Kick-off memo: robot training cell

We run technical courses and build our own teaching equipment, because trainees must open, repair and recalibrate what they learn on. We need a movable workstation in which a six-axis collaborative arm assembles a small flashlight in view of the class. We will build 60 a year for our centres.

**Exercise**
- It handles AA cells (14.2 x 50.5 mm), 19 mm bodies, 21 mm lamp holders with a 12 mm spigot, and caps (24 mm grip, 23 mm foot).
- It changes tools unaided, and screws parts together to 0.5 N m with the torque measured.

**Arm**
- Payload 5 kg, tool included, at full reach; at least 700 mm from shoulder to wrist.
- At least 150°/s on every axis; repeatability ±0.2 mm.
- Under 22 kg, so that two people can lift it off.
- Tool face to ISO 9409-1-50-4-M6. The foot fits our mounts: four M8 and two 8 mm pins on a 132 mm circle.
- IP54 against workshop dust and wet cleaning.

**Workstation**
- Rolls through a double door 1.7 m wide and 2.0 m high, arm parked; under 400 kg.
- Working surface 800 to 1,000 mm high. It carries 600 N from a leaning person anywhere.
- Sides guarded by something to see through, which a 100 N push can't dislodge. Open at the front for at least 800 mm.
- Stations can be rearranged with hand tools.
- One 230 V, 10 A socket; air at 6 bar.

**Safety**
- The emergency stop halts all motion, and releasing it restarts nothing. The arm must not fall when power fails.

**Cost**
- Parts and labour below €30,000 per workstation, arm included. We have no budget for tooling that needs thousands of pieces to pay back.

Processes and suppliers are open.

# The design

**What the arm has to hold**

The case that I size for is the arm stretched out level, tool down, with 5 kg on it. With link lengths of 425 and 392.3 mm, the wrist stands 817 mm from the shoulder, and the load can hang about 95 mm further out. The payload then asks 5 x 9.81 x 0.91 = 45 N m. I estimate the moving links at 8.4, 2.3 and 2.6 kg, with their centres 0.21, 0.68 and 0.86 m out, which adds about 55 N m. The shoulder therefore needs about 100 N m. With the tool stretched out level too, and all 5 kg at its tips, it would be about 115.

The wrist's worst case is the tool held level. If all 5 kg hung at the finger tips, 0.39 m from the wrist axis, that would be 19 N m.

These loads are so far apart that I make two joint sizes, three of each, and not six of one. Six large joints would put needless weight at the end of the arm. More than two sizes would multiply patterns, boards and spares.

**One hollow joint, twice**

I want the harness inside the joint, little backlash, and a reduction that needs one stage. A planetary gear would need several stages for 101:1. A strain wave gear does it in one, leaves its middle open, and brings a crossed roller bearing that carries the output.

- Large gear: rated 67 N m, peak 150. Its motor gives 1.4 N m, or 1.4 x 101 x 0.7 = 99 N m at the output. The current limit of 17.5 A raises that to about 150.
- Small gear: rated 7.8 N m, peak 28. Its 0.25 N m motor gives about 18 N m continuously.
- Speed: 3,000 rpm / 101 is 178°/s.

So 5 kg at full stretch lies above the large gear's rating and below its peak. With only a 1 kg tool the shoulder sees 55 + 9 = 64 N m, inside the rating. I put this to the buyer: the exercise handles light parts, and full payload at full stretch is for short moves. The base joint's roller bearing also takes the 100 N m as a tilting moment, which the gear's supplier must confirm.

For power failure I weigh a friction brake against a catch. A friction brake has to be opened against its whole clamping force. Here a 1.6 mm steel star sits on the rotor, and an 8 mm pin rises 3 mm into its path when a small solenoid lets go. The star is clamped on a dry lining, so that it slips and doesn't shatter anything: 250 N x 0.35 x 19 mm = 1.7 N m at the lining and about 0.5 under the spring, against the 1.0 N m that the load puts on the rotor. The price is some free play. With four lobes everywhere a rotor could turn nearly 90° before it is caught, which is 0.9° at each joint. Shoulder, elbow and first wrist joint together would let the end of the arm sink by up to 0.0156 x (910 + 490 + 95) = 23 mm with the tool down. That could pinch a hand, so the large stars have eight lobes, which halve the angle. The small ones have four, for with the tool down they add only 1.5 mm, and they leave their pin little room for more. What remains is 0.0078 x (910 + 490) + 0.0156 x 95 = 12 mm, which can still pinch a finger. With the tool stretched out level too, its tips would sink by 0.0078 x (1,207 + 782) + 0.0156 x 390 = 22 mm, which can still pinch a hand, so a stretched arm should keep its tool down. In the narrower gaps the pin can't rise at full speed, so when the mains fails the controller first brakes the arm from stored charge, 600 W x 0.5 s = 300 J; whether the pin then catches the lobes must be tested.

Each joint has one encoder on the rotor and an absolute one on the wire tube, which turns with the output. They are read from the two sides of the same board.

**Housings and tubes**

At 180 housings of each size a year, milling from solid would turn most of each block into chips, and die casting tools would never pay back. The housings and the elbow are A356 sand castings, milled where gear, motor and bearings sit. The caps are printed in PA12, with no tool. Both choices follow from the cost aim.

The links are 6061 tubes, 86 mm and 75 mm across. The upper one is bored to 80.6 mm where its ends are bonded in. Even there 100 N m gives only 100,000 / 14,270 = 7 MPa; I choose the diameter for stiffness. A radial pin sets each end's angle and backs up the glue.

Against dust and splashes, a PTFE ring covers each seam's screws, and foam lies under each cap. At the six turning seams a rubber lip runs on the ring; the four fixed ones have the ring alone.

**Where the arm stands**

An arm at the rear edge would free the middle of the bench. But from there a station at the front corner lies about 1,100 mm away, out of reach. I put the arm on the middle line, 60 mm behind the centre, on a pedestal 146 mm high. The farthest seat is then 669 mm from its axis. With a gripper hanging straight down there, the wrist stands about 405 mm above the shoulder, and the links still reach √(817² - 405²) = 710 mm.

**A bench that can be rearranged**

A welded steel frame is cheap in tube, but needs a jig and a new hole for each new station. Slotted 6063 profile is sawn, drilled and screwed, and its slots are the fixing grid. Nine planks, 160 x 40 mm, make a deck of 1,500 x 1,440 mm at 900 mm height. A plank that spans 1,460 mm between the side rails sags 600 x 1,460³ / (48 x 70,000 x 390,000) = 1.4 mm under a leaning person.

The guards are 5 mm acrylic in rubber strips. A 100 N push bows the large side pane by about 24 mm, which draws its edges in by some 2 mm in all; they reach 5.5 mm into the slot on each side. Front and rear stay open for 940 mm.

**Grippers and screwing**

A small parallel gripper moves each jaw 4 mm. That can't cover both a 14.2 mm cell and a 24 mm cap, so one gripper has fingers for cells and three have rubber pads for the rest. They hang in a stand, and a bought changer takes them. A proximity switch behind each place tells whether its tool is home.

An air chuck holds the body and turns it while the arm holds the cap. The chuck is driven by belt from a second fixture, where a stepper motor, a torque sensor and a bearing unit stand in line. Putting everything under the chuck would hide the sensor and leave no place for the rotary union. The covers over the two pulleys leave 170 mm of the belt open, which could draw in fingers, so a third cover closes that gap. Each run of the belt lies in an 8 mm slot, 22 mm above its mouth. This cover is screwed to the drive's fixture only, so that the other can slide to tighten the belt. The pads hold a cap to 2 x 34 / cos 19.5° x 0.8 x 12 mm = 0.69 N m. The chuck's bare jaws give about 3 x 130 x 0.15 x 9.5 mm = 0.56 N m on the body, which is close.

Racks and stand are laser-cut 6061 plates on round posts or profile, and the fixtures are boxes of such plates, again without tooling.

**Cables, hoses and stopping**

One 4 mm harness with 48 V and data runs from board to board through the wire tubes. A grommet in each joint keeps the twist off the plugs. Three air hoses run outside, where trainees can follow them. The last axis winds them round the tool, so I leave 435 to 450 mm free past the last tie. I estimate that a full turn takes up to 407 mm.

The stop button opens a two-channel safety relay, which cuts spindle and valves. The controller brakes the arm with its motors and cuts its power 0.5 s later. A separate reset must then be pressed before the start button works. Chuck and gripper valves are closed in the middle, so that no jaw moves at a stop.

**Assembly and service**

Stator, rotor and gear go into a joint first. Brake, board and cable plate follow from the rear, so the cap's three screws are enough to lay the board and its plugs open. The frame is built with its floor, controller and electrics before the deck closes it. Stations bolt on from above. The arm grows outward from its base as the harness is threaded, then come the guards, and last the clip, straps and ties of the outside hoses.

**Check against the brief**

- Payload: not shown for short moves, as the worst 115 N m leaves 35 of the 150 N m peak to accelerate with, and a cycle's average load must be worked out; missed for continuous holding at full stretch (100 against 67 N m rated). The wrist too exceeds its rating when a heavy tool is held level. To the buyer: do short moves with 5 kg suffice, and (67 - 55) / (9.81 x 0.91) = 1.3 kg held continuously? If not, shoulder and wrist need larger gears and motors, at more weight and cost. I must check the links' weight before I ask, for a tenth more leaves only (67 - 60.5) / (9.81 x 0.91) = 0.7 kg.
- Reach: met, 817 mm. Speed: met, 178°/s at every joint. The small motors are bought for the same 3,000 rpm, where their own voltage is about 0.25 / 3.4 x 314 = 23 V, under half of the supply's 48 V; the large ones' is 1.4 / 11.5 x 314 = 38 V.
- Repeatability: to be tested. IP54: to be tested, the fixed seams first; their slit rings don't seal, so they need a sealant.
- Arm mass: estimated at 18.4 kg; to be weighed.
- Tool face: met, four M6 and a 6 mm pin on 50 mm. Foot: four M8 and two 8 mm pins on 132 mm, as asked; the buyer must confirm the pins' angle, drawn 22.5° from the bolts.
- Doorway: met. It is 1,710 mm high, about 1,540 mm wide with the castors swung out, and 1,490 mm deep over the switch handle.
- Total mass: estimated at 330 kg; to be weighed.
- Surface height: met, 900 mm. Leaning load: met, 600 x 1,460 / 4 / 19,500 = 11 MPa against a yield of about 170, and 1.4 mm sag. Front opening: met above the console, 940 mm between the posts. The console fills 400 mm of it for the lowest 185 mm and leaves 520 mm in one piece; the buyer must say whether it has to move.
- Guards: met by calculation; a push test follows.
- Parts and tool change: met for cells and lamp holders by the two kinds of finger and the changer. Not shown for caps, the tightest fit: the open pads pass one by 0.9 mm on each side, of which its loose seat and the arm's error can take (24 - 23) / 2 + 0.2 = 0.7 mm, and the tolerances of pads, glue and fingers must still be added. Gripping a 19 mm body: to be tested, for each jaw's stroke ends 0.4 mm after its pad touches. Fingers 0.3 mm thinner would leave only 0.1 mm. If the rubber gives too much, one padded gripper needs thicker fingers. Screwing to 0.5 N m: to be tested, the chuck's grip first. Below 5.4 bar that is too weak, so its jaws need a rougher face. The torque sensor also reads the drag of belt and union, which must be measured and taken off.
- Rearranging: met, by slots at a 40 mm pitch.
- Supply: met. The 48 V and 24 V supplies give 840 W together, under 4 A before losses. Gripper and chuck are rated at 6 bar, so what the regulator loses comes off their grip.
- Stop and reset: to be tested, with the time that the spindle takes to run down. Power failure: to be tested; the pins let the arm sink by up to 12 mm with the tool down and 22 mm with it level, and further while a star slips. That hazard stays open: a finer catch or a friction brake must be worked out before release.
- Cost: not costed; quotes must be added up against the €30,000 before release. Sand castings, printed caps, stock profile, laser-cut plates and only two joint sizes serve it.

Weak spots remain. Contact force is judged from motor current alone, so it must be measured before anyone works beside the arm. If it can hurt, the controller must limit the speed, and the exercise takes longer. The joints have no hard stops, and the outside hoses may limit the base's turn before the joint does. They cross the other joints too, so the controller must stop each one before they tear; slow trials will show where. Each brake's solenoid gives 0.6 N, against nearly as much from the pin's spring and the weight of the moving pieces, so its pull must be measured early, and a stronger one chosen if it falls short.

The model that follows doesn't yet have the finer catch or friction brake, the sealant in the fixed seams or the rougher chuck jaws, nor the larger gears and motors that the buyer's answer may call for. Next:

1. Order the controller with its stored charge, test whether the pins then catch the stars, and work out the finer catch or friction brake. That holds up the release.
2. Check the links' weight, then get the buyer's answer on the payload, which holds it up too.
3. Set the limits of speed and turn on the first arm, before anyone stands near it.

design.py (build123d, millimetres) builds the pieces and their assembly, and ends with product, the parts list, where each made piece names the folder of its shop programs. Its other words: bodies: what moves as one, the first standing still; joins: how the copies of a body hold; joints: a tree, each at 0 in the pose drawn; couples: gears, screws, belts and cables; followers: pushed along until they touch; springs: their two ends; cables: drawn only; order: each copy with the way it comes from, and how far; show: about six seconds of the product at work; yearly: how many are made in a year; spec: the ratings, loads, sizes and flows of such a product; drives: what moves each axis; tools: tool points with their payload. Part 1 of 5:

FILE: design.py
import math
from collections import namedtuple
from contextlib import contextmanager
from types import SimpleNamespace as Sizes

from build123d import *


# ======================================================================================================================
# Holes, turned outlines and flat plates
# ======================================================================================================================
PITCH = {2: 0.4, 2.5: 0.45, 3: 0.5, 4: 0.7, 5: 0.8, 6: 1, 8: 1.25, 10: 1.5, 12: 1.75}  # ISO metric coarse
TAP_DRILL = {2: 1.6, 2.5: 2.05, 3: 2.5, 4: 3.3, 5: 4.2, 6: 5, 8: 6.8, 10: 8.5, 12: 10.2}
CLEARANCE = {2: 2.4, 2.5: 2.9, 3: 3.4, 4: 4.5, 5: 5.5, 6: 6.6, 8: 9}
SUNK_HEAD = 2.24  # ISO 10642: head over thread diameter
DRILL_POINT = 0.3  # height of a drill's point over its diameter
UP, DOWN, EAST, WEST, NORTH, SOUTH = (0, 0, 1), (0, 0, -1), (1, 0, 0), (-1, 0, 0), (0, 1, 0), (0, -1, 0)
ON_BASE = (Align.CENTER, Align.CENTER, Align.MIN)

Bore = namedtuple("Bore", "at along d depth through tap tap_depth sink ream flat", defaults=(True, 0, 0, 0, False, False))


def clear(at, along, m, depth):
    return Bore(at, along, CLEARANCE[m], depth)


def sunk(at, along, m, depth, below=0):
    return Bore(at, along, CLEARANCE[m], depth, sink=SUNK_HEAD * m + 2 * below)


def tapped(at, along, m, depth, through=False):
    return Bore(at, along, TAP_DRILL[m], depth + (0 if through else 3 * PITCH[m]), through, m, depth)


def counterbore(at, along, d, depth):
    return Bore(at, along, d, depth, False, flat=True)


def hole_tool(h):
    mouth, lead = (h.tap or h.d) / 2, 0.6
    side = [(h.sink / 2 + 2 * lead, -2 * lead), (mouth, h.sink / 2 - mouth)] if h.sink else [(mouth, -lead)]
    if h.through:
        side += [(mouth, h.depth + lead), (0, h.depth + lead)]
    else:
        side += [(mouth, h.tap_depth), (h.d / 2, h.tap_depth)] * bool(h.tap) + [(h.d / 2, h.depth), (0, h.depth + DRILL_POINT * h.d * (not h.flat))]
    tool = Solid.revolve(Face(Wire.make_polygon([(r, 0, z) for r, z in [(0, side[0][1]), *side]])), 360, Axis.Z)
    return Plane(h.at, z_dir=h.along) * tool


def cut_holes(holes):
    if holes:
        add([hole_tool(h) for h in holes], mode=Mode.SUBTRACT)


def threads_of(holes):
    return [{"male": False, "d": h.tap, "pitch": PITCH[h.tap], "from": list(h.at), "to": list(Vector(h.at) + Vector(h.along) * h.tap_depth)} for h in holes if h.tap]


def polar(r, angle, z=0):
    return (r * math.cos(math.radians(angle)), r * math.sin(math.radians(angle)), z)


def spaced(count, first=0):
    return [first + 360 * k / count for k in range(count)]


def contour(*steps, inside=False):
    """The side of a turned piece from its lower end up. A step is (diameter, from, to, chamfer below, chamfer above)."""
    points = []
    for d, z0, z1, below, above in steps:
        r, way = d / 2, 1 if inside else -1
        points += [(r + way * below, z0)] * bool(below) + [(r, z0 + below), (r, z1 - above)] + [(r + way * above, z1)] * bool(above)
    return points


def turned(outside, inside=None, holes=()):
    """A piece revolved about z. A point (r, z, R) is reached by a hollow arc of radius R."""
    loop = outside + (inside or [(0, outside[0][1]), (0, outside[-1][1])])[::-1]
    with BuildPart() as piece:
        with BuildSketch(Plane.XZ):
            with BuildLine():
                for a, b in zip(loop, loop[1:] + loop[:1]):
                    if len(b) == 3:
                        RadiusArc(a[:2], b[:2], b[2])
                    elif math.dist(a[:2], b) > 1e-6:
                        Line(a[:2], b)
            make_face()
        revolve(axis=Axis.Z)
        cut_holes(holes)
    return piece.part


def sleeve(bore, d, z0, z1):
    return turned([(d / 2, z0), (d / 2, z1)], [(bore / 2, z0), (bore / 2, z1)])


def block(x, y, z, mode=Mode.ADD):
    """A box between the pairs of coordinates x, y and z."""
    with Locations((min(x), min(y), min(z))):
        Box(abs(x[1] - x[0]), abs(y[1] - y[0]), abs(z[1] - z[0]), align=Align.MIN, mode=mode)


def rod(d, at, along, length, mode=Mode.ADD):
    add(Solid.make_cylinder(d / 2, length, Plane(at, z_dir=along)), mode=mode)


def flat(t, size=None, d=0, outline=None, corner=1, windows=(), rounds=(), holes=()):
    """The sizes of a flat piece: windows are (x, y, width, height, corner), rounds (x, y, diameter); holes are drilled."""
    return Sizes(t=t, size=size, d=d, outline=outline, corner=corner, windows=windows, rounds=rounds, holes=holes)


def blank(p):
    with BuildSketch() as sketch:
        if p.d:
            Circle(p.d / 2)
        else:
            Polygon(*p.outline, align=None) if p.outline else Rectangle(*p.size)
            if p.corner:
                fillet(sketch.vertices(), p.corner)
        for x, y, w, h, r in p.windows:
            with Locations((x, y)):
                RectangleRounded(w, h, r, mode=Mode.SUBTRACT)
        for x, y, d in p.rounds:
            with Locations((x, y)):
                Circle(d / 2, mode=Mode.SUBTRACT)
    return sketch.sketch


def plate(p):
    outline = blank(p)
    with BuildPart() as piece:
        extrude(outline, amount=p.t, dir=UP)
        cut_holes(p.holes)
    return piece.part


def folded_side(points, t, radius):
    """The edge view of a folded strip whose outer face runs through points; the metal lies to their left."""
    ways = [(Vector(b) - Vector(a)).normalized() for a, b in zip(points, points[1:])]
    lefts = [Vector(-w.Y, w.X) for w in ways]
    inner = [Vector(p) + (a + b) * (t / (1 + a.dot(b))) for p, a, b in zip(points, lefts[:1] + lefts, lefts + lefts[-1:])]
    with BuildSketch() as side:
        Polygon(*points, *[(p.X, p.Y) for p in inner[::-1]], align=None)
        for k in range(1, len(points) - 1):
            left_turn = ways[k - 1].cross(ways[k]).Z > 0
            for corner, r in ((points[k], radius + t * left_turn), (inner[k], radius + t * (not left_turn))):
                fillet(side.vertices().sort_by_distance(corner)[0], r)
    return side.sketch


# ======================================================================================================================
# Standard screws and nuts. Those of the arm, the tools and the spindles go in with thread-locker.
# ======================================================================================================================
KEY = {2: 1.5, 2.5: 2, 3: 2.5, 4: 3, 5: 4, 6: 5, 8: 6}
SMALL_KEY = {3: 2, 4: 2.5, 5: 3, 6: 4, 8: 5}
CAP_HEAD = {2: 3.8, 2.5: 4.5, 3: 5.5, 4: 7, 5: 8.5, 6: 10, 8: 13}
BUTTON_HEAD = {3: (5.7, 1.65), 4: (7.6, 2.2), 5: (9.5, 2.75), 6: (10.5, 3.3), 8: (14, 4.4)}
STANDARD = {"Cap screw": "ISO4762", "Button screw": "ISO7380", "Sunk screw": "ISO10642", "Set screw": "ISO4026"}
BRIGHT_SCREWS = ("Button screw", "Sunk screw")


def make_screw(kind, m, length):
    r, tip = m / 2, min(0.12 * m, 0.6)
    if kind == "Cap screw":
        head, top, key, deep = [(r, 0), (CAP_HEAD[m] / 2, 0), (CAP_HEAD[m] / 2, 0.9 * m), (0.45 * CAP_HEAD[m], m)], m, KEY[m], 0.55 * m
    elif kind == "Button screw":
        d, top = BUTTON_HEAD[m]
        head, key, deep = [(r, 0), (d / 2, 0), (d / 2, 0.15 * top), (0.45 * d, 0.4 * top), (0.34 * d, 0.75 * top), (0.22 * d, top)], SMALL_KEY[m], 0.6 * top
    elif kind == "Sunk screw":
        head, top, key, deep = [(r, r - SUNK_HEAD * r), (SUNK_HEAD * r, 0)], 0, SMALL_KEY[m], 0.44 * m
    else:
        head, top, key, deep = [(r, 0)], 0, m / 2, 0.4 * m
    body = turned([(r - tip, -length), (r, tip - length), *head])
    with BuildPart() as screw:
        add(body)
        with BuildSketch(Plane.XY.offset(top)):
            RegularPolygon(key / 2, 6, major_radius=False)
        extrude(amount=-deep, mode=Mode.SUBTRACT)
    return screw.part


def hex_nut(m, flats, height):
    with BuildPart() as nut:
        with BuildSketch():
            RegularPolygon(flats / 2, 6, major_radius=False)
            Circle(m / 2, mode=Mode.SUBTRACT)
        extrude(amount=height)
    return nut.part


def make_nut_m4():
    return hex_nut(4, 7, 3.2)


def make_nut_m6():
    return hex_nut(6, 10, 5.2)


STUD = 6


def make_standoff(length):
    with BuildPart() as standoff:
        with BuildSketch():
            RegularPolygon(5.5 / 2, 6, major_radius=False)
        extrude(amount=length)
        rod(3, (0, 0, 0), DOWN, STUD if length > STUD else 5)
        rod(3, (0, 0, length), DOWN, min(STUD, length - 0.6), Mode.SUBTRACT)
    return standoff.part


WASHER_T = 0.5


def make_washer_m3():
    return sleeve(3.2, 7, 0, WASHER_T)


def make_dowel(d, length):
    return turned(contour((d, 0, length, 0.5, 0.5)))


# ======================================================================================================================
# The arm. A joint's own frame: z is its axis, the output looks down, the cap up, and the branch points along +x.
# ======================================================================================================================
UPPER_ARM, FOREARM = 425, 392.3
BASE_HEIGHT, FLANGE_LENGTH = 24.2, 34.8
ELBOW_OFFSET, ELBOW_OUTLET = 56.5, 72  # from the forearm's axis to the elbow's seam, and from the elbow's axis to the forearm's seam
GEAR_RATIO = 101
SEAM_SLANT, CROWN_SLANT = 22, 5  # the cap is a wedge, deepest away from the branch
SEAM_GAP, SPIGOT_PLAY = 0.5, 0.1
SEAT_DEPTH, BRANCH_STEP, LEDGE, BAND_WIDTH, CREASE = 1.2, 0.4, 4, 5, 4
GASKET, GASKET_FITTED, CAP_WALL = 2, 1.35, 2.5  # the foam is squeezed by a third
SCREW_SUNK = 0.25  # the seam's screws lie so far under their ring

# Behind the motor both sizes have the same heights
WALL_FRONT, WALL_BACK = -9, 2.5
STAR_Z, STAR_T, STAR_SPRING = 4, 1.6, 1.7
LINING_T, HUB_FLANGE, HUB_WALL, HUB_RECESS = 1, 1.5, 1.5, 2
LINING_Z = STAR_Z - LINING_T
SHIM_Z = STAR_Z + STAR_T + STAR_SPRING
CLIP_Z = SHIM_Z + WASHER_T
SHAFT_END, MOTOR_RING_TOP, STEADY_RELIEF = 13.5, 15.5, 0.5
POST_LOW, POST_MIDDLE, POST_ANGLES = 15, 12, (60, 180, 300)
BOARD_Z, BOARD_T = WALL_BACK + POST_LOW, 1.6
BOARD_TOP = BOARD_Z + BOARD_T
READER, READER_GAP, TUBE_END = (4, 4, 1.5), 0.5, 28
CABLE_PLATE_Z, CABLE_PLATE_T = BOARD_TOP + POST_MIDDLE, 1.5
CAP_BOSS, CAP_FLOOR = 9, 3.4
BRAKE_ANGLE, LEAD_ANGLE, MOTOR_PLUG_ANGLE = 120, 210, 240
LEAD_HOLE, LEAD_NOTCH = 11, 4.5  # the motor's plug passes the wall end on, and its leads pass the board's edge
SEAL_WIDTH, CARRIER_T, CARRIER_SUNK, CARRIER_HUB = 4, 1.2, 0.4, 5.5
WINDOW_WIDTH, WINDOW_Z, WINDOW_REACH, WINDOW_CORNER = 16, (-5, 17), 16, 5.5
HARNESS_D, TOOL_LEAD_D = 4, 2.4
HARNESS_BEND = 3 * HARNESS_D + 0.5

LARGE = Sizes(
    name="Large", r=59, out=65, branch=71, socket_d=108, socket=11, pocket_floor=38, seam_z=39, crown=65.5,
    m=4, screws=10, seam_screw=12, gear_screw=35, output_screw=16,
    gear_size=25, gear_d=110, gear_top=-35.5, gear_ring=24, gear_pcd=102, spline_d=86, spline_pcd=77, flex_d=63, wave_width=10, rated=67, peak=150,
    amps=11.5, limit=17.5, lead_d=2.2, stator_d=85, stack=13, overhang=5.5, stator_bore=63, rim=2.2, magnet_bore=51,
    front=(25, 37, 7), rear=(30, 42, 7), steady=(17, 23, 4), preload=Sizes(room=1.5, t=0.5, newtons=150), tube_bore=13, wave_seat=28, star_seat=26, hub_height=2.5, seal=(32, 42), lining=(32, 44),
    shim_d=37, spring=Sizes(d=36.3, t=0.6, waves=3, newtons=250, free=2.7), clip=Sizes(t=1.2, groove=24.9, lug=4.5, back=3.1, hole=2, gap=4.2), grommet=Sizes(hole=20, d=25),
    catch_r=30, star_root=22, star_lobe=(10, 5), star_lobes=8, ring_d=40, post_r=46, post_top=15, board_d=104, plug_r=34, lead_r=40,
)
SMALL = Sizes(
    name="Small", r=38.5, out=47.5, branch=47.2, socket_d=68, socket=8, pocket_floor=29, seam_z=25.5, crown=52,
    m=3, screws=8, seam_screw=10, gear_screw=25, output_screw=12,
    gear_size=14, gear_d=70, gear_top=-27.5, gear_ring=16, gear_pcd=64, spline_d=52, spline_pcd=46, flex_d=36, wave_width=7, rated=7.8, peak=28,
    amps=3.4, limit=6.5, lead_d=1.5, stator_d=50, stack=8, overhang=4, stator_bore=35, rim=1.6, magnet_bore=26,
    front=(15, 24, 5), rear=(20, 32, 7), steady=(10, 15, 4), preload=Sizes(room=1.2, t=0.3, newtons=60), tube_bore=6.5, wave_seat=17.5, star_seat=17, hub_height=2, seal=(20, 26), lining=(21, 30),
    shim_d=24, spring=Sizes(d=23.3, t=0.3, waves=3, newtons=60, free=2.6), clip=Sizes(t=1, groove=16.2, lug=3.8, back=2.3, hole=1.7, gap=3.3), grommet=Sizes(hole=12, d=16),
    catch_r=21, star_root=15, star_lobe=(12, 6), star_lobes=4, ring_d=24, post_r=28.5, post_top=6, board_d=65, plug_r=25.2, lead_r=24.5,
)
for j in (LARGE, SMALL):
    j.seat_r = j.r - SEAT_DEPTH  # under the slide ring and the band
    j.bore_d = j.gear_d + 0.4
    j.face = SEAM_GAP - j.out  # the housing's open end, and the gear's output face
    j.floor = j.branch - j.socket
    j.spigot_end = -j.out - j.socket
    j.hub_top, j.hub_d = j.face + j.hub_height, j.flex_d + 3
    j.front_z = j.hub_top - j.front[2]
    j.wave_z = j.hub_top + 1.5
    j.stack_z = j.gear_top + 1.5 + j.overhang
    j.stack_top = j.stack_z + j.stack
    j.winding_room = j.stator_d - 2 * j.rim + 1.2
    j.lip_z, j.lip_d = WALL_FRONT + j.rear[2], j.rear[1] - 5.5  # the rear bearing stops on this lip, so the rotor can't reach the board
    j.washer_z, j.tube_seat = j.front_z - j.preload.room, j.steady[0] - 1.5
    j.steady_land = j.steady[1] - 1.6  # the bore of both shoulders that hold the wire tube's bearing
    j.recess_d = j.lining[1] + 2
    j.magnet_z, j.magnet_top = j.stack_z - 1, j.stack_top + 1
    j.boss_z = CABLE_PLATE_Z + CABLE_PLATE_T + j.post_top
    j.riser_x = j.floor - HARNESS_BEND  # where the harness rises past the board
    j.reader_r = j.ring_d / 2 - 2
    j.groove_z, j.groove_top = CLIP_Z - 0.1, CLIP_Z + j.clip.t  # DIN 471


def seam_plane(j, above=0):
    return Plane((0, 0, j.seam_z + above), x_dir=(math.cos(math.radians(SEAM_SLANT)), 0, math.sin(math.radians(SEAM_SLANT))), z_dir=(-math.sin(math.radians(SEAM_SLANT)), 0, math.cos(math.radians(SEAM_SLANT))))


def slanted_circle(r, z, slant):
    """Where a plane through height z, rising toward +x, cuts a cylinder of radius r."""
    s, c = math.sin(math.radians(slant)), math.cos(math.radians(slant))
    return Wire.make_ellipse(r / c, r, Plane((0, 0, z), x_dir=(c, 0, s), z_dir=(-s, 0, c)))


def branch_frame(j):
    """A socket's frame has its origin in the mouth, and z pointing out."""
    return Pos(j.branch, 0, 0) * Rot(0, 90, 0)


def seam_angles(j):
    return spaced(j.screws, 180 / j.screws)


def socket_holes(j, frame=Location()):
    spots = [(frame * Pos(polar(j.seat_r, a, -j.socket / 2))).position for a in seam_angles(j)]
    middle = (frame * Pos(0, 0, -j.socket / 2)).position
    return [sunk(tuple(p), tuple((middle - p).normalized()), j.m, j.seat_r - j.socket_d / 2, SCREW_SUNK) for p in spots]


def spigot_holes(j, z, wall=0):
    r = (j.socket_d - SPIGOT_PLAY) / 2
    return [tapped(polar(r, a, z), polar(-1, a), j.m, wall or j.seam_screw - 2, bool(wall)) for a in seam_angles(j)]


def socket_room(j):
    return turned([(j.socket_d / 2, -j.socket), (j.socket_d / 2, -0.3), (j.socket_d / 2 + 0.3, 0)])


BRACKET = Sizes(t=2.5, bend=2.5, back=-6.3, foot=12, corner=2.5, inner=4.5, outer=12.5, over=-5.5, step=10, top=30, screw_r=9, screw_y=(1, 8))  # from the plunger's axis
SOLENOID = Sizes(z=BRACKET.step, length=20, width=12, height=11, armature=5, floor=8, rod=3, tip=2, stroke=3, holes=10)
BRAKE_PIN = Sizes(d=8, length=10, top=STAR_Z - 0.7, bore=4.5, bore_depth=6, guide=9.8, floor=10.3, vent=2)  # its guide and the spring's floor are measured into the wall
BRAKE_SPRING = Sizes(wire=0.25, d=4, coils=9, free=14.5, z=WALL_BACK - BRAKE_PIN.floor)  # 0.5 N with the pin down, 0.3 N with it up
BRAKE_SPRING.length = BRAKE_PIN.top - BRAKE_PIN.length + BRAKE_PIN.bore_depth + DRILL_POINT * (BRAKE_PIN.bore - BRAKE_SPRING.d) - BRAKE_SPRING.z  # the cone of the pin's bore centres it
SOLENOID.screws = [SOLENOID.z + (SOLENOID.length + s * SOLENOID.holes) / 2 for s in (-1, 1)]


def brake_frame(j):
    return Rot(0, 0, BRAKE_ANGLE) * Pos(j.catch_r, 0, 0)


def housing_holes(j):
    return [
        *[tapped(polar(j.gear_pcd / 2, a, j.gear_top), UP, j.m, j.gear_screw - j.gear_ring + 1.5) for a in seam_angles(j)],
        *[tapped(polar(j.post_r, a, WALL_BACK), DOWN, 3, STUD + 1) for a in POST_ANGLES],
        *[tapped(tuple((brake_frame(j) * Pos(BRACKET.screw_r, y, WALL_BACK)).position), DOWN, 3, 7.5) for y in BRACKET.screw_y],
        Bore(polar(j.lead_r - 1, LEAD_ANGLE, WALL_BACK), DOWN, LEAD_HOLE, WALL_BACK - WALL_FRONT + 2, False),
        Bore(polar(j.catch_r, BRAKE_ANGLE, BRAKE_SPRING.z), DOWN, BRAKE_PIN.vent, BRAKE_SPRING.z - WALL_FRONT),
        *socket_holes(j, branch_frame(j)),
    ]


def pin_guide(j):
    """The flat floor for the brake's spring, and over it the reamed guide of the pin."""
    p, mouth = BRAKE_PIN, polar(j.catch_r, BRAKE_ANGLE, WALL_BACK)
    return [counterbore(mouth, DOWN, p.d - 0.2, p.floor), Bore(mouth, DOWN, p.d, p.guide, False, ream=True, flat=True)]


def housing_bore(j):
    return contour((j.bore_d, j.face, j.gear_top, 0.4, 0), (j.stator_d + 0.05, j.gear_top, j.stack_top, 0.4, 0), (j.winding_room, j.stack_top, WALL_FRONT, 0, 0),
                   (j.rear[1] + 0.01, WALL_FRONT, j.lip_z, 0.4, 0), (j.lip_d, j.lip_z, WALL_BACK - HUB_RECESS, 0, 0), (j.recess_d, WALL_BACK - HUB_RECESS, WALL_BACK, 0, 0),
                   (j.bore_d, WALL_BACK, 2 * j.r, 0, 0), inside=True)


def housing_body(j, end, top, mouth):
    """The T of barrel and branch, with the crease between them blended."""
    with BuildPart() as body:
        Cylinder(j.r, 4 * j.r, rotation=(0, 0, 180))
        rod(2 * (j.r - BRANCH_STEP), (0, 0, 0), EAST, 2 * j.r)
        fillet(body.edges().filter_by(GeomType.BSPLINE), CREASE)
        block((-2 * j.r, mouth), (-2 * j.r, 2 * j.r), (end, top), Mode.INTERSECT)
    return body.part


def branch_pocket(j, mouth):
    """The cored room between the branch and the barrel."""
    with BuildPart() as pocket:
        rod(j.socket_d - 2 * LEDGE, (j.pocket_floor, 0, 0), EAST, mouth - j.pocket_floor)
        Cylinder(j.r, 4 * j.r, rotation=(0, 0, 180), mode=Mode.SUBTRACT)
        fillet([e for e in pocket.edges() if e.geom_type != GeomType.LINE and e.bounding_box().max.X < mouth - 1], 2.5)
    return pocket.part


def housing(j):
    body, bore, pocket = housing_body(j, j.face, 1.5 * j.r, j.branch), turned(housing_bore(j)), branch_pocket(j, j.branch)
    socket, ring_seat, band_seat = socket_room(j), sleeve(2 * j.seat_r, 2 * j.r + 10, -j.socket, 0), sleeve(2 * j.seat_r, 2 * j.r + 8, j.face, BAND_WIDTH - j.out)
    with BuildPart() as piece:
        add(body)
        split(bisect_by=seam_plane(j), keep=Keep.BOTTOM)
        add([bore, pocket, band_seat], mode=Mode.SUBTRACT)
        add([branch_frame(j) * socket, branch_frame(j) * ring_seat], mode=Mode.SUBTRACT)
        with BuildSketch(Plane.YZ.offset(j.floor + 1)):  # the harness passes from the branch to the board
            with Locations((0, sum(WINDOW_Z) / 2)):
                RectangleRounded(WINDOW_WIDTH, WINDOW_Z[1] - WINDOW_Z[0], WINDOW_CORNER)
        extrude(amount=-WINDOW_REACH - 1, mode=Mode.SUBTRACT)
        cut_holes(housing_holes(j))
        cut_holes(pin_guide(j))
    return piece.part


def make_large_housing():
    return housing(LARGE)


def make_small_housing():
    return housing(SMALL)


CAP_ROWS = ((0, 0), (0.25, 0.1), (0.5, 0.5), (0.72, 1.5), (0.88, 3.3), (0.97, 5.8), (1, 8))  # share of the height, and how far the side has drawn in


def cap_body(j, wall=0):
    rim, crown = j.seam_z + GASKET_FITTED / math.cos(math.radians(SEAM_SLANT)) + wall / 2, j.crown - wall
    return Solid.make_loft([slanted_circle(j.r - wall - inset, rim + (crown - rim) * t, SEAM_SLANT + (CROWN_SLANT - SEAM_SLANT) * t) for t, inset in CAP_ROWS])


def cap(j):
    rim, lip_in, lip_out = seam_plane(j, GASKET_FITTED / math.cos(math.radians(SEAM_SLANT))), j.board_d / 2 + 0.6, j.bore_d / 2 - 0.3
    outer = cap_body(j)
    with BuildPart() as room:
        add(cap_body(j, CAP_WALL))
        for a in POST_ANGLES:  # screw bosses
            rod(CAP_BOSS, polar(j.post_r, a, j.boss_z), UP, j.crown, Mode.SUBTRACT)
    with BuildPart() as piece:
        add(outer)
        add(room.part, mode=Mode.SUBTRACT)
        with BuildSketch(rim.offset(0.5)):  # the lip that centres the cap in the housing
            Ellipse(lip_out / math.cos(math.radians(SEAM_SLANT)), lip_out)
        extrude(amount=4.3, dir=DOWN)
        with BuildSketch(rim.offset(1.3)):
            Ellipse(lip_in / math.cos(math.radians(SEAM_SLANT)), lip_in)
        extrude(amount=6.5, dir=DOWN, mode=Mode.SUBTRACT)
        for a in POST_ANGLES:
            rod(CAP_BOSS, polar(j.post_r, a, j.boss_z), UP, 2 * CAP_FLOOR)
            rod(CLEARANCE[3], polar(j.post_r, a, j.boss_z), UP, CAP_FLOOR, Mode.SUBTRACT)
            rod(6.6, polar(j.post_r, a, j.boss_z + CAP_FLOOR), UP, j.crown, Mode.SUBTRACT)
    return piece.part


def make_large_cap():
    return cap(LARGE)


def make_small_cap():
    return cap(SMALL)


def make_sealing_washer():
    return sleeve(3, 6, 0, WASHER_T)


def gasket_blank(j):
    """The cap's lip centres it."""
    with BuildSketch() as ring:
        for r, mode in ((j.r, Mode.ADD), (j.bore_d / 2 - 0.2, Mode.SUBTRACT)):
            Ellipse(r / math.cos(math.radians(SEAM_SLANT)), r, mode=mode)
    return ring.sketch


def gasket(j):
    outline = gasket_blank(j)
    with BuildPart() as piece:
        extrude(outline, amount=GASKET)
    return piece.part


def make_large_gasket():
    return gasket(LARGE)


def make_small_gasket():
    return gasket(SMALL)


def make_slide_ring(j):
    return sleeve(2 * j.seat_r, 2 * (j.r - BRANCH_STEP), -j.socket, 0)


def make_band(j):
    """Drawn as it sits, stretched on its seat. Its lip runs on the slide ring, squeezed by a quarter."""
    lip, root, top = -1 - j.out, 0.1 - j.out, BAND_WIDTH - j.out
    return turned([(j.r + 0.25, lip), (j.r + 0.25, top)], contour((2 * (j.r - BRANCH_STEP - 0.25), lip, root, 0, 0), (2 * j.seat_r, root, top, 0, 0)))


# ---- Gear, motor, bearings and encoders: bought
def roller_race(j, play):
    r, z = j.spline_d / 2 - play, j.gear_top - j.gear_ring / 2
    return [(r, z - 2), (r + 2, z), (r, z + 2)]


def make_gear_ring(j):
    """Outer ring of the crossed roller bearing with the hat-shaped flexspline, whose brim has a pilot for the housing."""
    low, cup = j.gear_top - j.gear_ring, j.flex_d / 2
    side = [(j.spline_d / 2, low), (j.gear_d / 2 - 0.4, low), (j.gear_d / 2, low + 0.4), (j.gear_d / 2, j.gear_top), (j.stator_d / 2, j.gear_top), (j.stator_d / 2, j.gear_top + 2),
            (j.stator_d / 2 - 1, j.gear_top + 2), (j.stator_d / 2 - 1, j.gear_top - CARRIER_SUNK), (j.stator_d / 2 - 3, j.gear_top - CARRIER_SUNK), (j.stator_d / 2 - 3, j.gear_top - 0.8),
            (cup - 0.6, j.gear_top - 0.8), (cup - 0.6, j.wave_z), (cup, j.wave_z)]
    return turned(side, [(j.spline_d / 2, low), *roller_race(j, 0), (j.spline_d / 2, j.gear_top - 1.2), (cup, j.gear_top - 1.2)],
                  [clear(polar(j.gear_pcd / 2, a, low), UP, j.m, j.gear_ring) for a in seam_angles(j)])


def spline_holes(j):
    return [tapped(polar(j.spline_pcd / 2, a, j.face), UP, j.m, 2.5 * j.m + 0.5) for a in spaced(j.screws)]


def make_gear_spline(j):
    """The toothed inner ring, which is the output."""
    r, top, teeth = j.spline_d / 2 - 0.05, j.gear_top - 2.5, j.wave_z + j.wave_width
    return turned([(r, j.face), *roller_race(j, 0.05), (r, top)],
                  contour((j.hub_d + 0.04, j.face, j.hub_top + 0.5, 0.3, 0), (j.flex_d + 0.2, j.hub_top + 0.5, teeth, 0, 0), (j.hub_d, teeth, top, 0, 0), inside=True), spline_holes(j))


def make_wave_generator(j):
    return sleeve(j.wave_seat, j.flex_d - 1.3, j.wave_z, j.wave_z + j.wave_width)


def carrier_outside(j):
    disc = j.gear_top - CARRIER_SUNK
    return contour((j.seal[1] + 4, j.gear_top - CARRIER_HUB, disc, 0.3, 0), (j.stator_d - 2.06, disc, disc + CARRIER_T, 0.2, 0))


def carrier_inside(j):
    low = j.gear_top - CARRIER_HUB
    return contour((j.seal[1], low, low + SEAL_WIDTH, 0.4, 0), (j.seal[0] + 1.5, low + SEAL_WIDTH, j.gear_top - CARRIER_SUNK + CARRIER_T, 0, 0), inside=True)


def make_large_seal_carrier():
    """Bonded into the gear's brim, it shuts the grease in, away from motor, brake and board."""
    return turned(carrier_outside(LARGE), carrier_inside(LARGE))


def make_small_seal_carrier():
    return turned(carrier_outside(SMALL), carrier_inside(SMALL))


def make_shaft_seal(j):
    """Its open side looks to the grease. The lip is drawn 0.1 into the shaft."""
    shaft, rim = j.seal[0] / 2, j.seal[1] / 2 + 0.04
    lip = [(shaft + 0.9, SEAL_WIDTH - 1), (shaft + 0.9, 0.4), (shaft + 0.3, 0.4), (shaft - 0.1, 1), (shaft + 0.4, SEAL_WIDTH)]
    return turned([(rim, 0), (rim, SEAL_WIDTH - 0.4), (rim - 0.4, SEAL_WIDTH)], [(rim - 1, 0), (rim - 1, SEAL_WIDTH - 1), *lip])


def make_stator(j):
    windings = j.stator_d - 2 * j.rim
    return turned(contour((windings, j.stack_z - j.overhang, j.stack_z, 1, 0), (j.stator_d, j.stack_z, j.stack_top, 0, 0), (windings, j.stack_top, j.stack_top + j.overhang, 0, 1)),
                  contour((j.stator_bore, j.stack_z - j.overhang, j.stack_top + j.overhang, 1, 1), inside=True))


def make_magnet_ring(j):
    return sleeve(j.magnet_bore, j.stator_bore - 1.2, j.magnet_z, j.magnet_top)


def ball_race(size, play):
    bore, d, width = size
    r, ridge = (bore + 0.32 * (d - bore) + play) / 2, 0.15 * (d - bore)
    return [(r, width / 2 - ridge), (r + ridge, width / 2), (r, width / 2 + ridge)]


def make_inner_ring(size):
    race = ball_race(size, 0)
    return turned([(race[0][0], 0), *race, (race[0][0], size[2])], contour((size[0], 0, size[2], 0.2, 0.2), inside=True))


def make_outer_ring(size):
    race = ball_race(size, 0.04)
    shield = [(race[0][0] + 1, 0), (race[0][0] + 1, 0.3), (race[0][0], 0.3)]
    return turned(contour((size[1], 0, size[2], 0.2, 0.2)), [*shield, *race, *[(r, size[2] - z) for r, z in shield[::-1]]])


def wave_washer(bore, d, t, low, high, waves=3):
    """Its crests are drawn 0.1 into both the faces that it presses."""
    low, wave = low - 0.1, (high - low - t) / 2 + 0.1
    rims = [Edge.make_spline([polar(across / 2, a, low + wave + wave * math.cos(math.radians(waves * a))) for a in spaced(12 * waves)], periodic=True) for across in (bore, d)]
    with BuildPart() as washer:
        extrude(Face.make_surface_from_curves(*rims), amount=t, dir=UP)
    return washer.part


def make_preload_washer(j):
    """Under the front bearing, it holds the rotor against the housing's lip with more than the gear's thrust at peak torque."""
    d = j.front[1] - 0.4
    return wave_washer(d - 0.4 * (j.front[1] - j.front[0]), d, j.preload.t, j.washer_z, j.front_z, 4)


def make_star_spring(j):
    """Bent by about 1 mm, it presses the star on the dry lining. The clutch then slips at 2.2 N m in the large joints and 0.36 N m in the small:
    at least twice what weight and payload put on the rotor with the tool down, and less than the gear's momentary peak."""
    return wave_washer(j.star_seat + 0.3, j.spring.d, j.spring.t, STAR_Z + STAR_T, SHIM_Z, j.spring.waves)


def make_lining(j):
    return sleeve(*j.lining, LINING_Z, STAR_Z)


def make_shim(j):
    return sleeve(j.star_seat + 0.1, j.shim_d, SHIM_Z, CLIP_Z)


def make_circlip(j):
    c, inner = j.clip, j.clip.groove / 2
    eye = c.gap / 2 + c.hole
    with BuildPart() as ring:
        with BuildSketch() as outline:
            with Locations((0, 0.2 * c.back)):
                Circle(inner + 0.8 * c.back)
            with Locations((-eye, -0.6 * inner), (eye, -0.6 * inner)):  # lugs
                Rectangle(2 * c.hole, inner + c.lug, align=(Align.CENTER, Align.MAX))
            Circle(inner + c.lug, mode=Mode.INTERSECT)
            Circle(inner, mode=Mode.SUBTRACT)
            Rectangle(c.gap, inner + 2 * c.lug, align=(Align.CENTER, Align.MAX), mode=Mode.SUBTRACT)
            fillet(outline.vertices(), 0.15 * c.back)
            with Locations([(s * eye, -math.sqrt((inner + c.lug - c.hole) ** 2 - eye ** 2)) for s in (-1, 1)]):
                Circle(c.hole / 2, mode=Mode.SUBTRACT)
        extrude(amount=c.t)
    return ring.part


def make_motor_ring(j):
    """Its lip holds the wire tube's bearing in the shaft."""
    low = j.groove_top + 0.3
    return turned(contour((j.star_seat + 5.5, low, SHAFT_END, 0, 0), (j.ring_d, SHAFT_END, MOTOR_RING_TOP, 0, 0)),
                  contour((j.star_seat + 0.02, low, SHAFT_END, 0.3, 0), (j.steady_land, SHAFT_END, MOTOR_RING_TOP, 0, 0), inside=True))


RING_HUB, RING_SCREW_ANGLE, DOG = 4, 200, Sizes(d=2, length=1)
RING_Z, RING_SCREW_Z = BOARD_TOP + READER[2] + READER_GAP, TUBE_END - 2.6


def ring_screw(j):
    return tapped(polar(j.tube_seat / 2 + RING_HUB, RING_SCREW_ANGLE, RING_SCREW_Z), polar(-1, RING_SCREW_ANGLE), 3, RING_HUB + 0.3, True)


def make_output_ring(j):
    """It sits on the wire tube's shoulder, and its screw's dog point finds the same hole again when the board under it has been changed."""
    return turned(contour((j.ring_d, RING_Z, RING_Z + 2, 0, 0), (j.tube_seat + 2 * RING_HUB, RING_Z + 2, TUBE_END, 0, 0.4)), contour((j.tube_seat + 0.04, RING_Z, TUBE_END, 0.3, 0), inside=True), [ring_screw(j)])


def make_dog_screw():
    with BuildPart() as screw:
        add(make_screw("Set screw", 3, RING_HUB))
        rod(DOG.d - 0.04, (0, 0, -RING_HUB), DOWN, DOG.length)
    return screw.part


def make_encoder_reader():
    with BuildPart() as chip:
        Box(*READER, align=ON_BASE)
    return chip.part


def plug(length, width, height):
    """A board header with its keyed, latching plug in it."""
    with BuildPart() as header:
        Box(length, width, 0.6 * height, align=ON_BASE)
        Box(length - 1, width - 1, height, align=ON_BASE)
        block((-1, 1), (0, width / 2 + 0.6), (0.4 * height, height))
    return header.part


HARNESS_PLUG, MOTOR_PLUG, LEAD_PLUG = (9, 6, 8), (11, 5, 7), (6, 4, 4.5)


def make_harness_plug():
    return plug(*HARNESS_PLUG)


def make_motor_plug():
    return plug(*MOTOR_PLUG)


def make_lead_plug():
    return plug(*LEAD_PLUG)


# ---- Rotor shaft, output flange and wire tube
def shaft_outside(j):
    collar, wave_top = j.magnet_z - 2, j.wave_z + j.wave_width
    return contour((j.front[0] + 0.01, j.front_z, j.hub_top, 0.4, 0), (j.wave_seat + 0.03, j.hub_top, wave_top, 0.3, 0), (j.seal[0], wave_top, collar, 0.6, 0),
                   (j.magnet_bore + 2, collar, j.magnet_z, 0.3, 0), (j.magnet_bore - 0.04, j.magnet_z, j.magnet_top, 0, 0.4), (j.rear[0] + 3, j.magnet_top, WALL_FRONT, 0, 0),
                   (j.rear[0] + 0.01, WALL_FRONT, LINING_Z, 0, 0.3), (j.star_seat - 0.02, LINING_Z, SHAFT_END, 0, 0.4))


def shaft_inside(j):
    """The shoulder under the wire tube's bearing is relieved, so that it touches the outer ring only."""
    seat = SHAFT_END - j.steady[2]
    return contour((j.steady[0] + 1.5, j.front_z, seat - STEADY_RELIEF, 0, 0), (j.steady_land, seat - STEADY_RELIEF, seat, 0, 0), (j.steady[1] + 0.01, seat, SHAFT_END, 0, 0.3), inside=True)


def rotor_shaft(j):
    outside = shaft_outside(j)
    r = outside[-2][0]
    groove = [(r, j.groove_z), *contour((j.clip.groove, j.groove_z, j.groove_top, 0, 0)), (r, j.groove_top)]
    return turned(outside[:-2] + groove + outside[-2:], shaft_inside(j))


def make_large_rotor_shaft():
    return rotor_shaft(LARGE)


def make_small_rotor_shaft():
    return rotor_shaft(SMALL)


def output_outside(j):
    return contour((j.socket_d - SPIGOT_PLAY, j.spigot_end, j.face, 0.6, 0.3), (j.hub_d, j.face, j.hub_top, 0, 0.3))


def output_inside(j):
    return contour((j.tube_seat + 0.04, j.spigot_end, j.washer_z, 0.3, 0.2), (j.front[1] + 0.01, j.washer_z, j.hub_top, 0, 0.3), inside=True)


def output_holes(j):
    spots = [polar(j.spline_pcd / 2, a, j.spigot_end) for a in spaced(j.screws)]
    return [*[clear(p, UP, j.m, j.face - j.spigot_end) for p in spots], *[counterbore(p, UP, CAP_HEAD[j.m] + 1, j.m + 0.5) for p in spots], *spigot_holes(j, -j.out - j.socket / 2)]


def make_large_output_flange():
    return turned(output_outside(LARGE), output_inside(LARGE), output_holes(LARGE))


def make_small_output_flange():
    return turned(output_outside(SMALL), output_inside(SMALL), output_holes(SMALL))


def tube_outside(j):
    """One shoulder stops on the output flange, and the other sets the encoder ring's gap."""
    return contour((j.tube_seat, j.spigot_end, j.washer_z, 0.3, 0), (j.steady[0] - 0.02, j.washer_z, RING_Z, 0, 0.2), (j.tube_seat, RING_Z, TUBE_END, 0, 0.4))


def dog_hole(j):
    return Bore(polar(j.tube_seat / 2, RING_SCREW_ANGLE, RING_SCREW_Z), polar(-1, RING_SCREW_ANGLE), DOG.d, (j.tube_seat - j.tube_bore) / 2 + 0.2)


def wire_tube(j):
    return turned(tube_outside(j), contour((j.tube_bore, j.spigot_end, TUBE_END, 0, 0)), [dog_hole(j)])


def make_large_wire_tube():
    return wire_tube(LARGE)


def make_small_wire_tube():
    return wire_tube(SMALL)


# ---- Brake, board and cable plate
def hub_outside(j):
    return contour((j.rear[0] + 2 * HUB_WALL, j.lip_z, LINING_Z - HUB_FLANGE, 0.2, 0), (j.lining[1], LINING_Z - HUB_FLANGE, LINING_Z, 0.2, 0.2))


def hub_inside(j):
    return contour((j.rear[0] - 0.03, j.lip_z, LINING_Z, 0.3, 0.2), inside=True)


def make_large_brake_hub():
    """Pressed on the rotor shaft against the rear bearing; it carries the lining."""
    return turned(hub_outside(LARGE), hub_inside(LARGE))


def make_small_brake_hub():
    return turned(hub_outside(SMALL), hub_inside(SMALL))


def star(j):
    """Its lobes pass the plunger's tip, and strike the pin when that stands up."""
    root, tip, (foot, head) = j.star_root, j.catch_r - SOLENOID.tip / 2 - 0.9, j.star_lobe
    lobe = [p for a in spaced(j.star_lobes, BRAKE_ANGLE + 180 / j.star_lobes) for p in (polar(root, a - foot), polar(tip, a - head), polar(tip, a + head), polar(root, a + foot), polar(root, a + 136 / j.star_lobes), polar(root, a + 224 / j.star_lobes))]
    return flat(STAR_T, outline=[p[:2] for p in lobe], corner=0.8, rounds=[(0, 0, j.star_seat + 0.3)])


def make_large_brake_star():
    return plate(star(LARGE))


def make_small_brake_star():
    return plate(star(SMALL))


BRAKE_PIN_OUTSIDE = contour((BRAKE_PIN.d - 0.05, BRAKE_PIN.top - BRAKE_PIN.length, BRAKE_PIN.top, 0.5, 0.2))
BRAKE_PIN_BORE = Bore((0, 0, BRAKE_PIN.top - BRAKE_PIN.length), UP, BRAKE_PIN.bore, BRAKE_PIN.bore_depth, False)


def make_brake_pin():
    """It floats on its own spring, guided only by the housing's wall, which takes the star's blow. The plunger just presses on its flat top."""
    return turned(BRAKE_PIN_OUTSIDE, holes=[BRAKE_PIN_BORE])


def make_brake_spring():
    s = BRAKE_SPRING
    return sleeve(s.d - 2 * s.wire, s.d, 0, s.length)


def bracket_holes():
    b = BRACKET
    return [*[clear((b.screw_r, y, WALL_BACK + b.t), DOWN, 3, b.t) for y in b.screw_y], *[clear((0, b.back - b.t, z), NORTH, 2, b.t) for z in SOLENOID.screws]]


def make_brake_bracket():
    b = BRACKET
    side = folded_side([(b.back - b.t, b.top), (b.back - b.t, WALL_BACK), (b.foot, WALL_BACK)], b.t, b.bend)
    with BuildPart() as bracket:
        extrude(Plane.YZ.offset(b.over) * side, amount=b.outer - b.over, dir=EAST)
        block((b.over, b.inner), (2 * b.back, b.foot), (0, b.step), Mode.SUBTRACT)  # the star passes under it
        block((b.outer - b.corner, b.outer), (2 * b.back, b.foot), (b.step, b.top), Mode.SUBTRACT)  # and the cap's lip beside it
        chamfer(bracket.edges().filter_by(Axis.Z).group_by(Axis.Y)[-1].sort_by(Axis.X)[-1], b.corner)  # clear of the small housing's bore
        cut_holes(bracket_holes())
    return bracket.part


def solenoid_holes():
    return [tapped((0, BRACKET.back, z), NORTH, 2, 3.2, True) for z in SOLENOID.screws]


def make_solenoid_frame():
    s = SOLENOID
    with BuildPart() as frame:
        block((-s.width / 2, s.width / 2), (BRACKET.back, BRACKET.back + s.height), (s.z, s.z + s.length))
        for side in (-1, 1):  # the coil shows in the open frame
            block((side * (s.width / 2 - 0.8), side * s.width), (BRACKET.back + 1, BRACKET.back + s.height - 1), (s.z + 1, s.z + s.length - 1), Mode.SUBTRACT)
        rod(s.armature + 0.1, (0, 0, s.z + s.floor), UP, s.length, Mode.SUBTRACT)
        rod(s.rod + 0.1, (0, 0, s.z), UP, s.length, Mode.SUBTRACT)
        cut_holes(solenoid_holes())
    return frame.part


def make_solenoid_plunger():
    """Drawn with current on, holding the pin down out of the star. Without current the pin's spring lifts both until the collar meets the frame."""
    s, pin, collar = SOLENOID, BRAKE_PIN.top, SOLENOID.z - SOLENOID.stroke
    return turned(contour((s.tip, pin, collar - 0.6, 0.4, 0), (s.rod + 1.5, collar - 0.6, collar, 0, 0), (s.rod, collar, s.z + s.floor, 0, 0),
                          (s.armature, s.z + s.floor, s.z + s.length + 1, 0, 0.3)))


def board_blank(j):
    with BuildSketch() as outline:
        Circle(j.board_d / 2)
        with Locations((j.riser_x + 16, 0)):  # the harness
            RectangleRounded(40, 10, 3, mode=Mode.SUBTRACT)
        with Locations(brake_frame(j) * Pos(13.4, -3)):  # the solenoid
            RectangleRounded(40.2, 16.8, 1, mode=Mode.SUBTRACT)
        with Locations(Rot(0, 0, LEAD_ANGLE) * Pos(j.board_d / 2, 0)):  # the motor's leads
            RectangleRounded(2 * LEAD_NOTCH, 3 * j.lead_d + 2.5, 1, mode=Mode.SUBTRACT)
        Circle(j.steady[0] / 2 + 1, mode=Mode.SUBTRACT)
        with Locations([polar(j.post_r, a) for a in POST_ANGLES]):
            Circle(3.2 / 2, mode=Mode.SUBTRACT)
    return outline.sketch


def board_plugs(j):
    """Where the plugs and the encoders' readers stand on a drive board: radius, angle, and whether on its upper side."""
    return {"in": (j.plug_r, 272, True), "out": (j.plug_r, 33, True), "brake": (j.plug_r, 82, True), "motor": (j.lead_r, MOTOR_PLUG_ANGLE, True), "motor reader": (j.reader_r, 200, False), "output reader": (j.reader_r, 320, True)}


def drive_board(j):
    outline = board_blank(j)
    with BuildPart() as board:
        extrude(outline, amount=BOARD_T)
    return board.part


def make_large_drive_board():
    return drive_board(LARGE)


def make_small_drive_board():
    return drive_board(SMALL)


def make_end_drive_board():
    """That of wrist 3: a fuse and a small plug for the tool's lead stand in place of the harness's second plug."""
    return drive_board(SMALL)


def cable_plate(j):
    hub, arm = j.ring_d / 2, 3.8
    corners = [(Rot(0, 0, a) * Pos(x, y)).position for a in POST_ANGLES for x, y in ((hub - 2, -arm), (j.post_r + 3.5, -arm), (j.post_r + 3.5, arm), (hub - 2, arm), polar(hub, 60)[:2])]
    return flat(CABLE_PLATE_T, outline=[(p.X, p.Y) for p in corners], corner=2, rounds=[(0, 0, j.grommet.hole), *[(*polar(j.post_r, a)[:2], CLEARANCE[3]) for a in POST_ANGLES]])


def make_large_cable_plate():
    return plate(cable_plate(LARGE))


def make_small_cable_plate():
    return plate(cable_plate(SMALL))


def make_grommet(j, bore=HARNESS_D):
    """It grips the harness, so that the joint's twist doesn't reach the plug."""
    g, t = j.grommet, CABLE_PLATE_T
    return turned(contour((g.d, -2, 0, 0.8, 0), (g.hole, 0, t, 0, 0), (g.d, t, t + 2, 0, 0.8)), contour((bore, -2, t + 2, 0.6, 0.6), inside=True))


def clip_sizes(d, reach):
    return Sizes(d=d, wall=d / 4, foot=d / 2, lift=3 * d / 4, reach=reach, w=6.5)


HARNESS_CLIP, LEAD_CLIP = clip_sizes(HARNESS_D, 7), clip_sizes(TOOL_LEAD_D, 5.5)  # they grip the harness's two ends, beyond the wire tubes of base and wrist 3


def make_cable_clip(c):
    """A P-clip about its screw. The cable runs along y, and is squeezed by 0.2."""
    with BuildPart() as clip:
        rod(c.d + 2 * c.wall, (c.reach, -c.w / 2, c.lift), NORTH, c.w)
        block((0, c.reach), (-c.w / 2, c.w / 2), (0, c.foot))
        rod(c.w, (0, 0, 0), UP, c.foot)
        rod(c.d - 0.2, (c.reach, -c.w, c.lift), NORTH, 2 * c.w, Mode.SUBTRACT)
        rod(3.2, (0, 0, 0), UP, c.foot, Mode.SUBTRACT)
    return clip.part


# ---- Base: 149 across, four M8 on 132 and two 8 mm pins
BASE_D, BASE_RIM, BASE_PCD, BASE_BORE, BASE_SEAT = 149, 11, 132, 90, 7
BASE_BOLTS, BASE_PINS = spaced(4, 45), spaced(2, 22.5)
BASE_PIN_SEAT, BASE_SLOT_PLAY = 8.03, 1  # the first pin locates the base, and the second clocks it in a radial slot
BASE_OUTSIDE = [*contour((BASE_D, 0, BASE_RIM, 0.5, 1.5)), (LARGE.r, BASE_HEIGHT - LARGE.socket), *contour((2 * LARGE.seat_r, BASE_HEIGHT - LARGE.socket, BASE_HEIGHT, 0, 0))]
BASE_PLATE = Sizes(d=107.6, t=3, recess_d=108, recess=3.5, screws=[polar(49, a)[:2] for a in spaced(3)], socket=16, socket_x=-13)  # carries the arm's socket, out of sight under the base
BASE_LOOP = Sizes(x=2 * HARNESS_BEND, y=2 * HARNESS_BEND + 8)  # on that plate the harness runs out from the axis, through its clip, and round to the socket
BASE_CLIP_THREAD = tapped((BASE_LOOP.x + HARNESS_CLIP.reach, BASE_LOOP.y / 2, BASE_PLATE.t), DOWN, 3, BASE_PLATE.t, True)
BASE_TAPS = [tapped((x, y, BASE_PLATE.recess), UP, 3, 6) for x, y in BASE_PLATE.screws]

BASE_INSIDE = contour((BASE_PLATE.recess_d, 0, BASE_PLATE.recess, 0.5, 0), (BASE_BORE, BASE_PLATE.recess, BASE_HEIGHT - LARGE.socket, 0, 0), (LARGE.socket_d, BASE_HEIGHT - LARGE.socket, BASE_HEIGHT, 0, 0.3), inside=True)
BASE_HOLES = [*[Bore(polar(BASE_PCD / 2, a, BASE_HEIGHT - LARGE.socket), DOWN, 8.5, BASE_HEIGHT - LARGE.socket) for a in BASE_BOLTS],
              *[counterbore(polar(BASE_PCD / 2, a, BASE_HEIGHT - LARGE.socket), DOWN, 14, BASE_HEIGHT - LARGE.socket - BASE_SEAT) for a in BASE_BOLTS],
              Bore(polar(BASE_PCD / 2, BASE_PINS[0], BASE_HEIGHT - LARGE.socket), DOWN, BASE_PIN_SEAT, BASE_HEIGHT - LARGE.socket, ream=True), *socket_holes(LARGE, Pos(0, 0, BASE_HEIGHT))]


def base_slot():
    return Rot(0, 0, BASE_PINS[1]) * Pos(BASE_PCD / 2, 0) * SlotCenterToCenter(BASE_SLOT_PLAY, BASE_PIN_SEAT)


def make_base():
    body, slot = turned(BASE_OUTSIDE, BASE_INSIDE, BASE_HOLES + BASE_TAPS), base_slot()
    with BuildPart() as base:
        add(body)
        extrude(slot, amount=BASE_HEIGHT - LARGE.socket, dir=UP, mode=Mode.SUBTRACT)
    return base.part


ARM_SOCKET = Sizes(flange=4, stud=7, terminals=(11, 11.5), nose=16, nut=3, plug=(6, 50), cable=8)  # M12, L-coded (IEC 61076-2-111), from the plate's underside


def make_arm_socket():
    s, (d, top) = ARM_SOCKET, ARM_SOCKET.terminals
    return turned(contour((12, -s.nose, -s.flange, 0.5, 0), (20, -s.flange, 0, 0.5, 0), (BASE_PLATE.socket, 0, s.stud, 0, 0.8), (d, s.stud, top, 0, 0.3)))


def make_arm_socket_nut():
    return hex_nut(BASE_PLATE.socket, 20, ARM_SOCKET.nut)


def make_arm_plug():
    s, (top, end) = ARM_SOCKET, ARM_SOCKET.plug
    return turned(contour((11, -end, 12 - end, 1, 0), (15, 12 - end, -top - 14, 2, 0), (17, -top - 14, -top, 0.5, 0.5)), contour((0, -end, -s.nose, 0, 0), (12, -s.nose, -top, 0, 0)))


# ---- Tubes, and the ends that are bonded into them. An end's origin lies in the mouth of the socket that takes it.
UPPER_TUBE, FOREARM_TUBE = Sizes(d=86, wall=3, seat=80.6, pin_angle=0), Sizes(d=75, wall=2.5, seat=70.6, pin_angle=180)
TUBE_PIN, GLUE_PLAY = Sizes(d=4, length=6), 0.15  # a pin through tube and plug sets each end's angle, and backs up the glue
SHOULDER_END = Sizes(joint=LARGE, tube=UPPER_TUBE, collar=5, flare=26, length=72, plug=28, rim=10)
ELBOW_END = Sizes(joint=LARGE, tube=UPPER_TUBE, collar=4, flare=5, length=12, plug=28, rim=10)
FOREARM_END = Sizes(joint=SMALL, tube=FOREARM_TUBE, collar=7, flare=0, length=8, plug=24, rim=7)
UPPER_TUBE.length = UPPER_ARM - 2 * LARGE.branch - SHOULDER_END.length - ELBOW_END.length
FOREARM_TUBE.length = FOREARM - ELBOW_OUTLET - SMALL.branch - 2 * FOREARM_END.length


def end_outside(e):
    j, r = e.joint, e.tube.d / 2
    flare = [(r, e.collar + e.flare, 1.2 * max(e.flare, j.r - r) * (1 if e.flare > 10 else 1.6))] if e.flare else []
    return [*contour((j.socket_d - SPIGOT_PLAY, -j.socket, 0.2, 0.6, 0), (2 * (j.r - BRANCH_STEP), 0.2, e.collar, 0.3, 0.5)), *flare,
            *([(r, e.length - 0.5), (r - 0.5, e.length)] if e.flare else [(r, e.length)]), *contour((e.tube.seat - GLUE_PLAY, e.length, e.length + e.plug, 0, 1))]


def end_inside(e):
    j, bore = e.joint, e.tube.d / 2 - e.tube.wall - 3
    mouth = j.socket_d / 2 - e.rim
    return [(mouth, -j.socket), (mouth, -1), (bore, -1 + abs(mouth - bore)), (bore, e.length + e.plug)]


def pin_hole(tube, across, z, d):
    return Bore(polar(across / 2, tube.pin_angle, z), polar(-1, tube.pin_angle), d, 3.5, ream=True)


def end_holes(e):
    return [*spigot_holes(e.joint, -e.joint.socket / 2, e.rim), pin_hole(e.tube, e.tube.seat - GLUE_PLAY, e.length + e.plug / 2, TUBE_PIN.d - 0.02)]


def tube_end(e):
    return turned(end_outside(e), end_inside(e), end_holes(e))


def make_shoulder_tube_end():
    return tube_end(SHOULDER_END)


def make_elbow_tube_end():
    return tube_end(ELBOW_END)


def make_forearm_tube_end():
    return tube_end(FOREARM_END)


def tube_inside(e):
    """Both ends are bored, for the bore of the raw tube is too coarse to bond in."""
    t, deep = e.tube, e.plug + 1
    return contour((t.seat, 0, deep, 0.3, 0), (t.d - 2 * t.wall, deep, t.length - deep, 0, 0), (t.seat, t.length - deep, t.length, 0, 0.3), inside=True)


def tube_holes(e):
    return [pin_hole(e.tube, e.tube.d, z, TUBE_PIN.d + 0.02) for z in (e.plug / 2, e.tube.length - e.plug / 2)]


def make_upper_arm_tube():
    return turned(contour((UPPER_TUBE.d, 0, UPPER_TUBE.length, 0, 0)), tube_inside(ELBOW_END), tube_holes(ELBOW_END))


def make_forearm_tube():
    return turned(contour((FOREARM_TUBE.d, 0, FOREARM_TUBE.length, 0, 0)), tube_inside(FOREARM_END), tube_holes(FOREARM_END))


# ---- Elbow: the forearm's axis is z, the elbow's axis is x
ELBOW_IN, ELBOW_OUT = Pos(ELBOW_OFFSET, 0, 0) * Rot(0, 90, 0), Pos(0, 0, ELBOW_OUTLET)
ELBOW_WALL = 5
ELBOW_HOLES = socket_holes(LARGE, ELBOW_IN) + socket_holes(SMALL, ELBOW_OUT)


def elbow_bend(wall=0):
    """A bend that narrows from the large socket's floor to the small one's: circles at both ends, blended through the mitre between them."""
    x, z, big, small = ELBOW_OFFSET - LARGE.socket, ELBOW_OUTLET - SMALL.socket, LARGE.r - BRANCH_STEP - wall, SMALL.r - BRANCH_STEP - wall
    rows = [(Vector(x, 0, 0), Vector(0, 0, big), big), (Vector(0, 0, 0), Vector(small, 0, big), (big + small) / 2), (Vector(0, 0, z), Vector(small, 0, 0), small)]
    weights = [[u * v for v in (1, math.sqrt(0.5), 1)] for u in (1, math.sqrt(0.5), 1)]
    quarters = [Face.make_bezier_surface([[middle + throat * (p * a) + Vector(0, width * q * b, 0) for a, b in ((1, 0), (1, 1), (0, 1))] for middle, throat, width in rows], weights) for p in (1, -1) for q in (1, -1)]
    rims = Shell(quarters).edges()
    ends = [Face(Wire([e for e in rims if all(abs(tuple(e @ t)[axis] - at) < 1e-4 for t in (0, 0.5, 1))])) for axis, at in ((0, x), (2, z))]
    return Solid(Shell(quarters + ends)).fix()


def elbow_room(past):
    with BuildPart() as room:
        add(elbow_bend(ELBOW_WALL))
        for j, frame in ((LARGE, ELBOW_IN), (SMALL, ELBOW_OUT)):  # a ledge stays under each socket
            add(frame * Solid.make_cylinder(j.r, LEDGE + 1, Plane.XY.offset(-j.socket - LEDGE)), mode=Mode.SUBTRACT)
            ledge = Plane(frame).offset(-j.socket - LEDGE)
            fillet([e for e in room.edges() if all(abs(ledge.to_local_coords(e @ t).Z) < 0.001 for t in (0, 0.5, 1))], 2)
        for j, frame in ((LARGE, ELBOW_IN), (SMALL, ELBOW_OUT)):
            add(frame * Solid.make_cylinder(j.socket_d / 2 - LEDGE, j.socket + LEDGE + 1 + past, Plane.XY.offset(-j.socket - LEDGE - 1)))
    return room.part


def make_elbow():
    room, sockets = elbow_room(0), [(j, frame, socket_room(j)) for j, frame in ((LARGE, ELBOW_IN), (SMALL, ELBOW_OUT))]
    with BuildPart() as elbow:
        add(elbow_bend())
        for j, frame, socket in sockets:
            add(frame * Solid.make_cylinder(j.seat_r, j.socket, Plane.XY.offset(-j.socket)))
        add(room, mode=Mode.SUBTRACT)
        add([frame * socket for j, frame, socket in sockets], mode=Mode.SUBTRACT)
        cut_holes(ELBOW_HOLES)
    return elbow.part


# ---- Tool flange: ISO 9409-1-50-4-M6. Its origin lies in its socket's mouth, and the tool face looks down.
FLANGE = Sizes(face_d=63, nose=7, pcd=50, recess_d=31.5, recess=6, floor=-20, room_d=60, board_d=52, board_posts=[polar(20, a, -20) for a in (0, 180)], post=5, socket_z=-16, socket_angle=90)
FLANGE_BOLTS = spaced(4, 45)
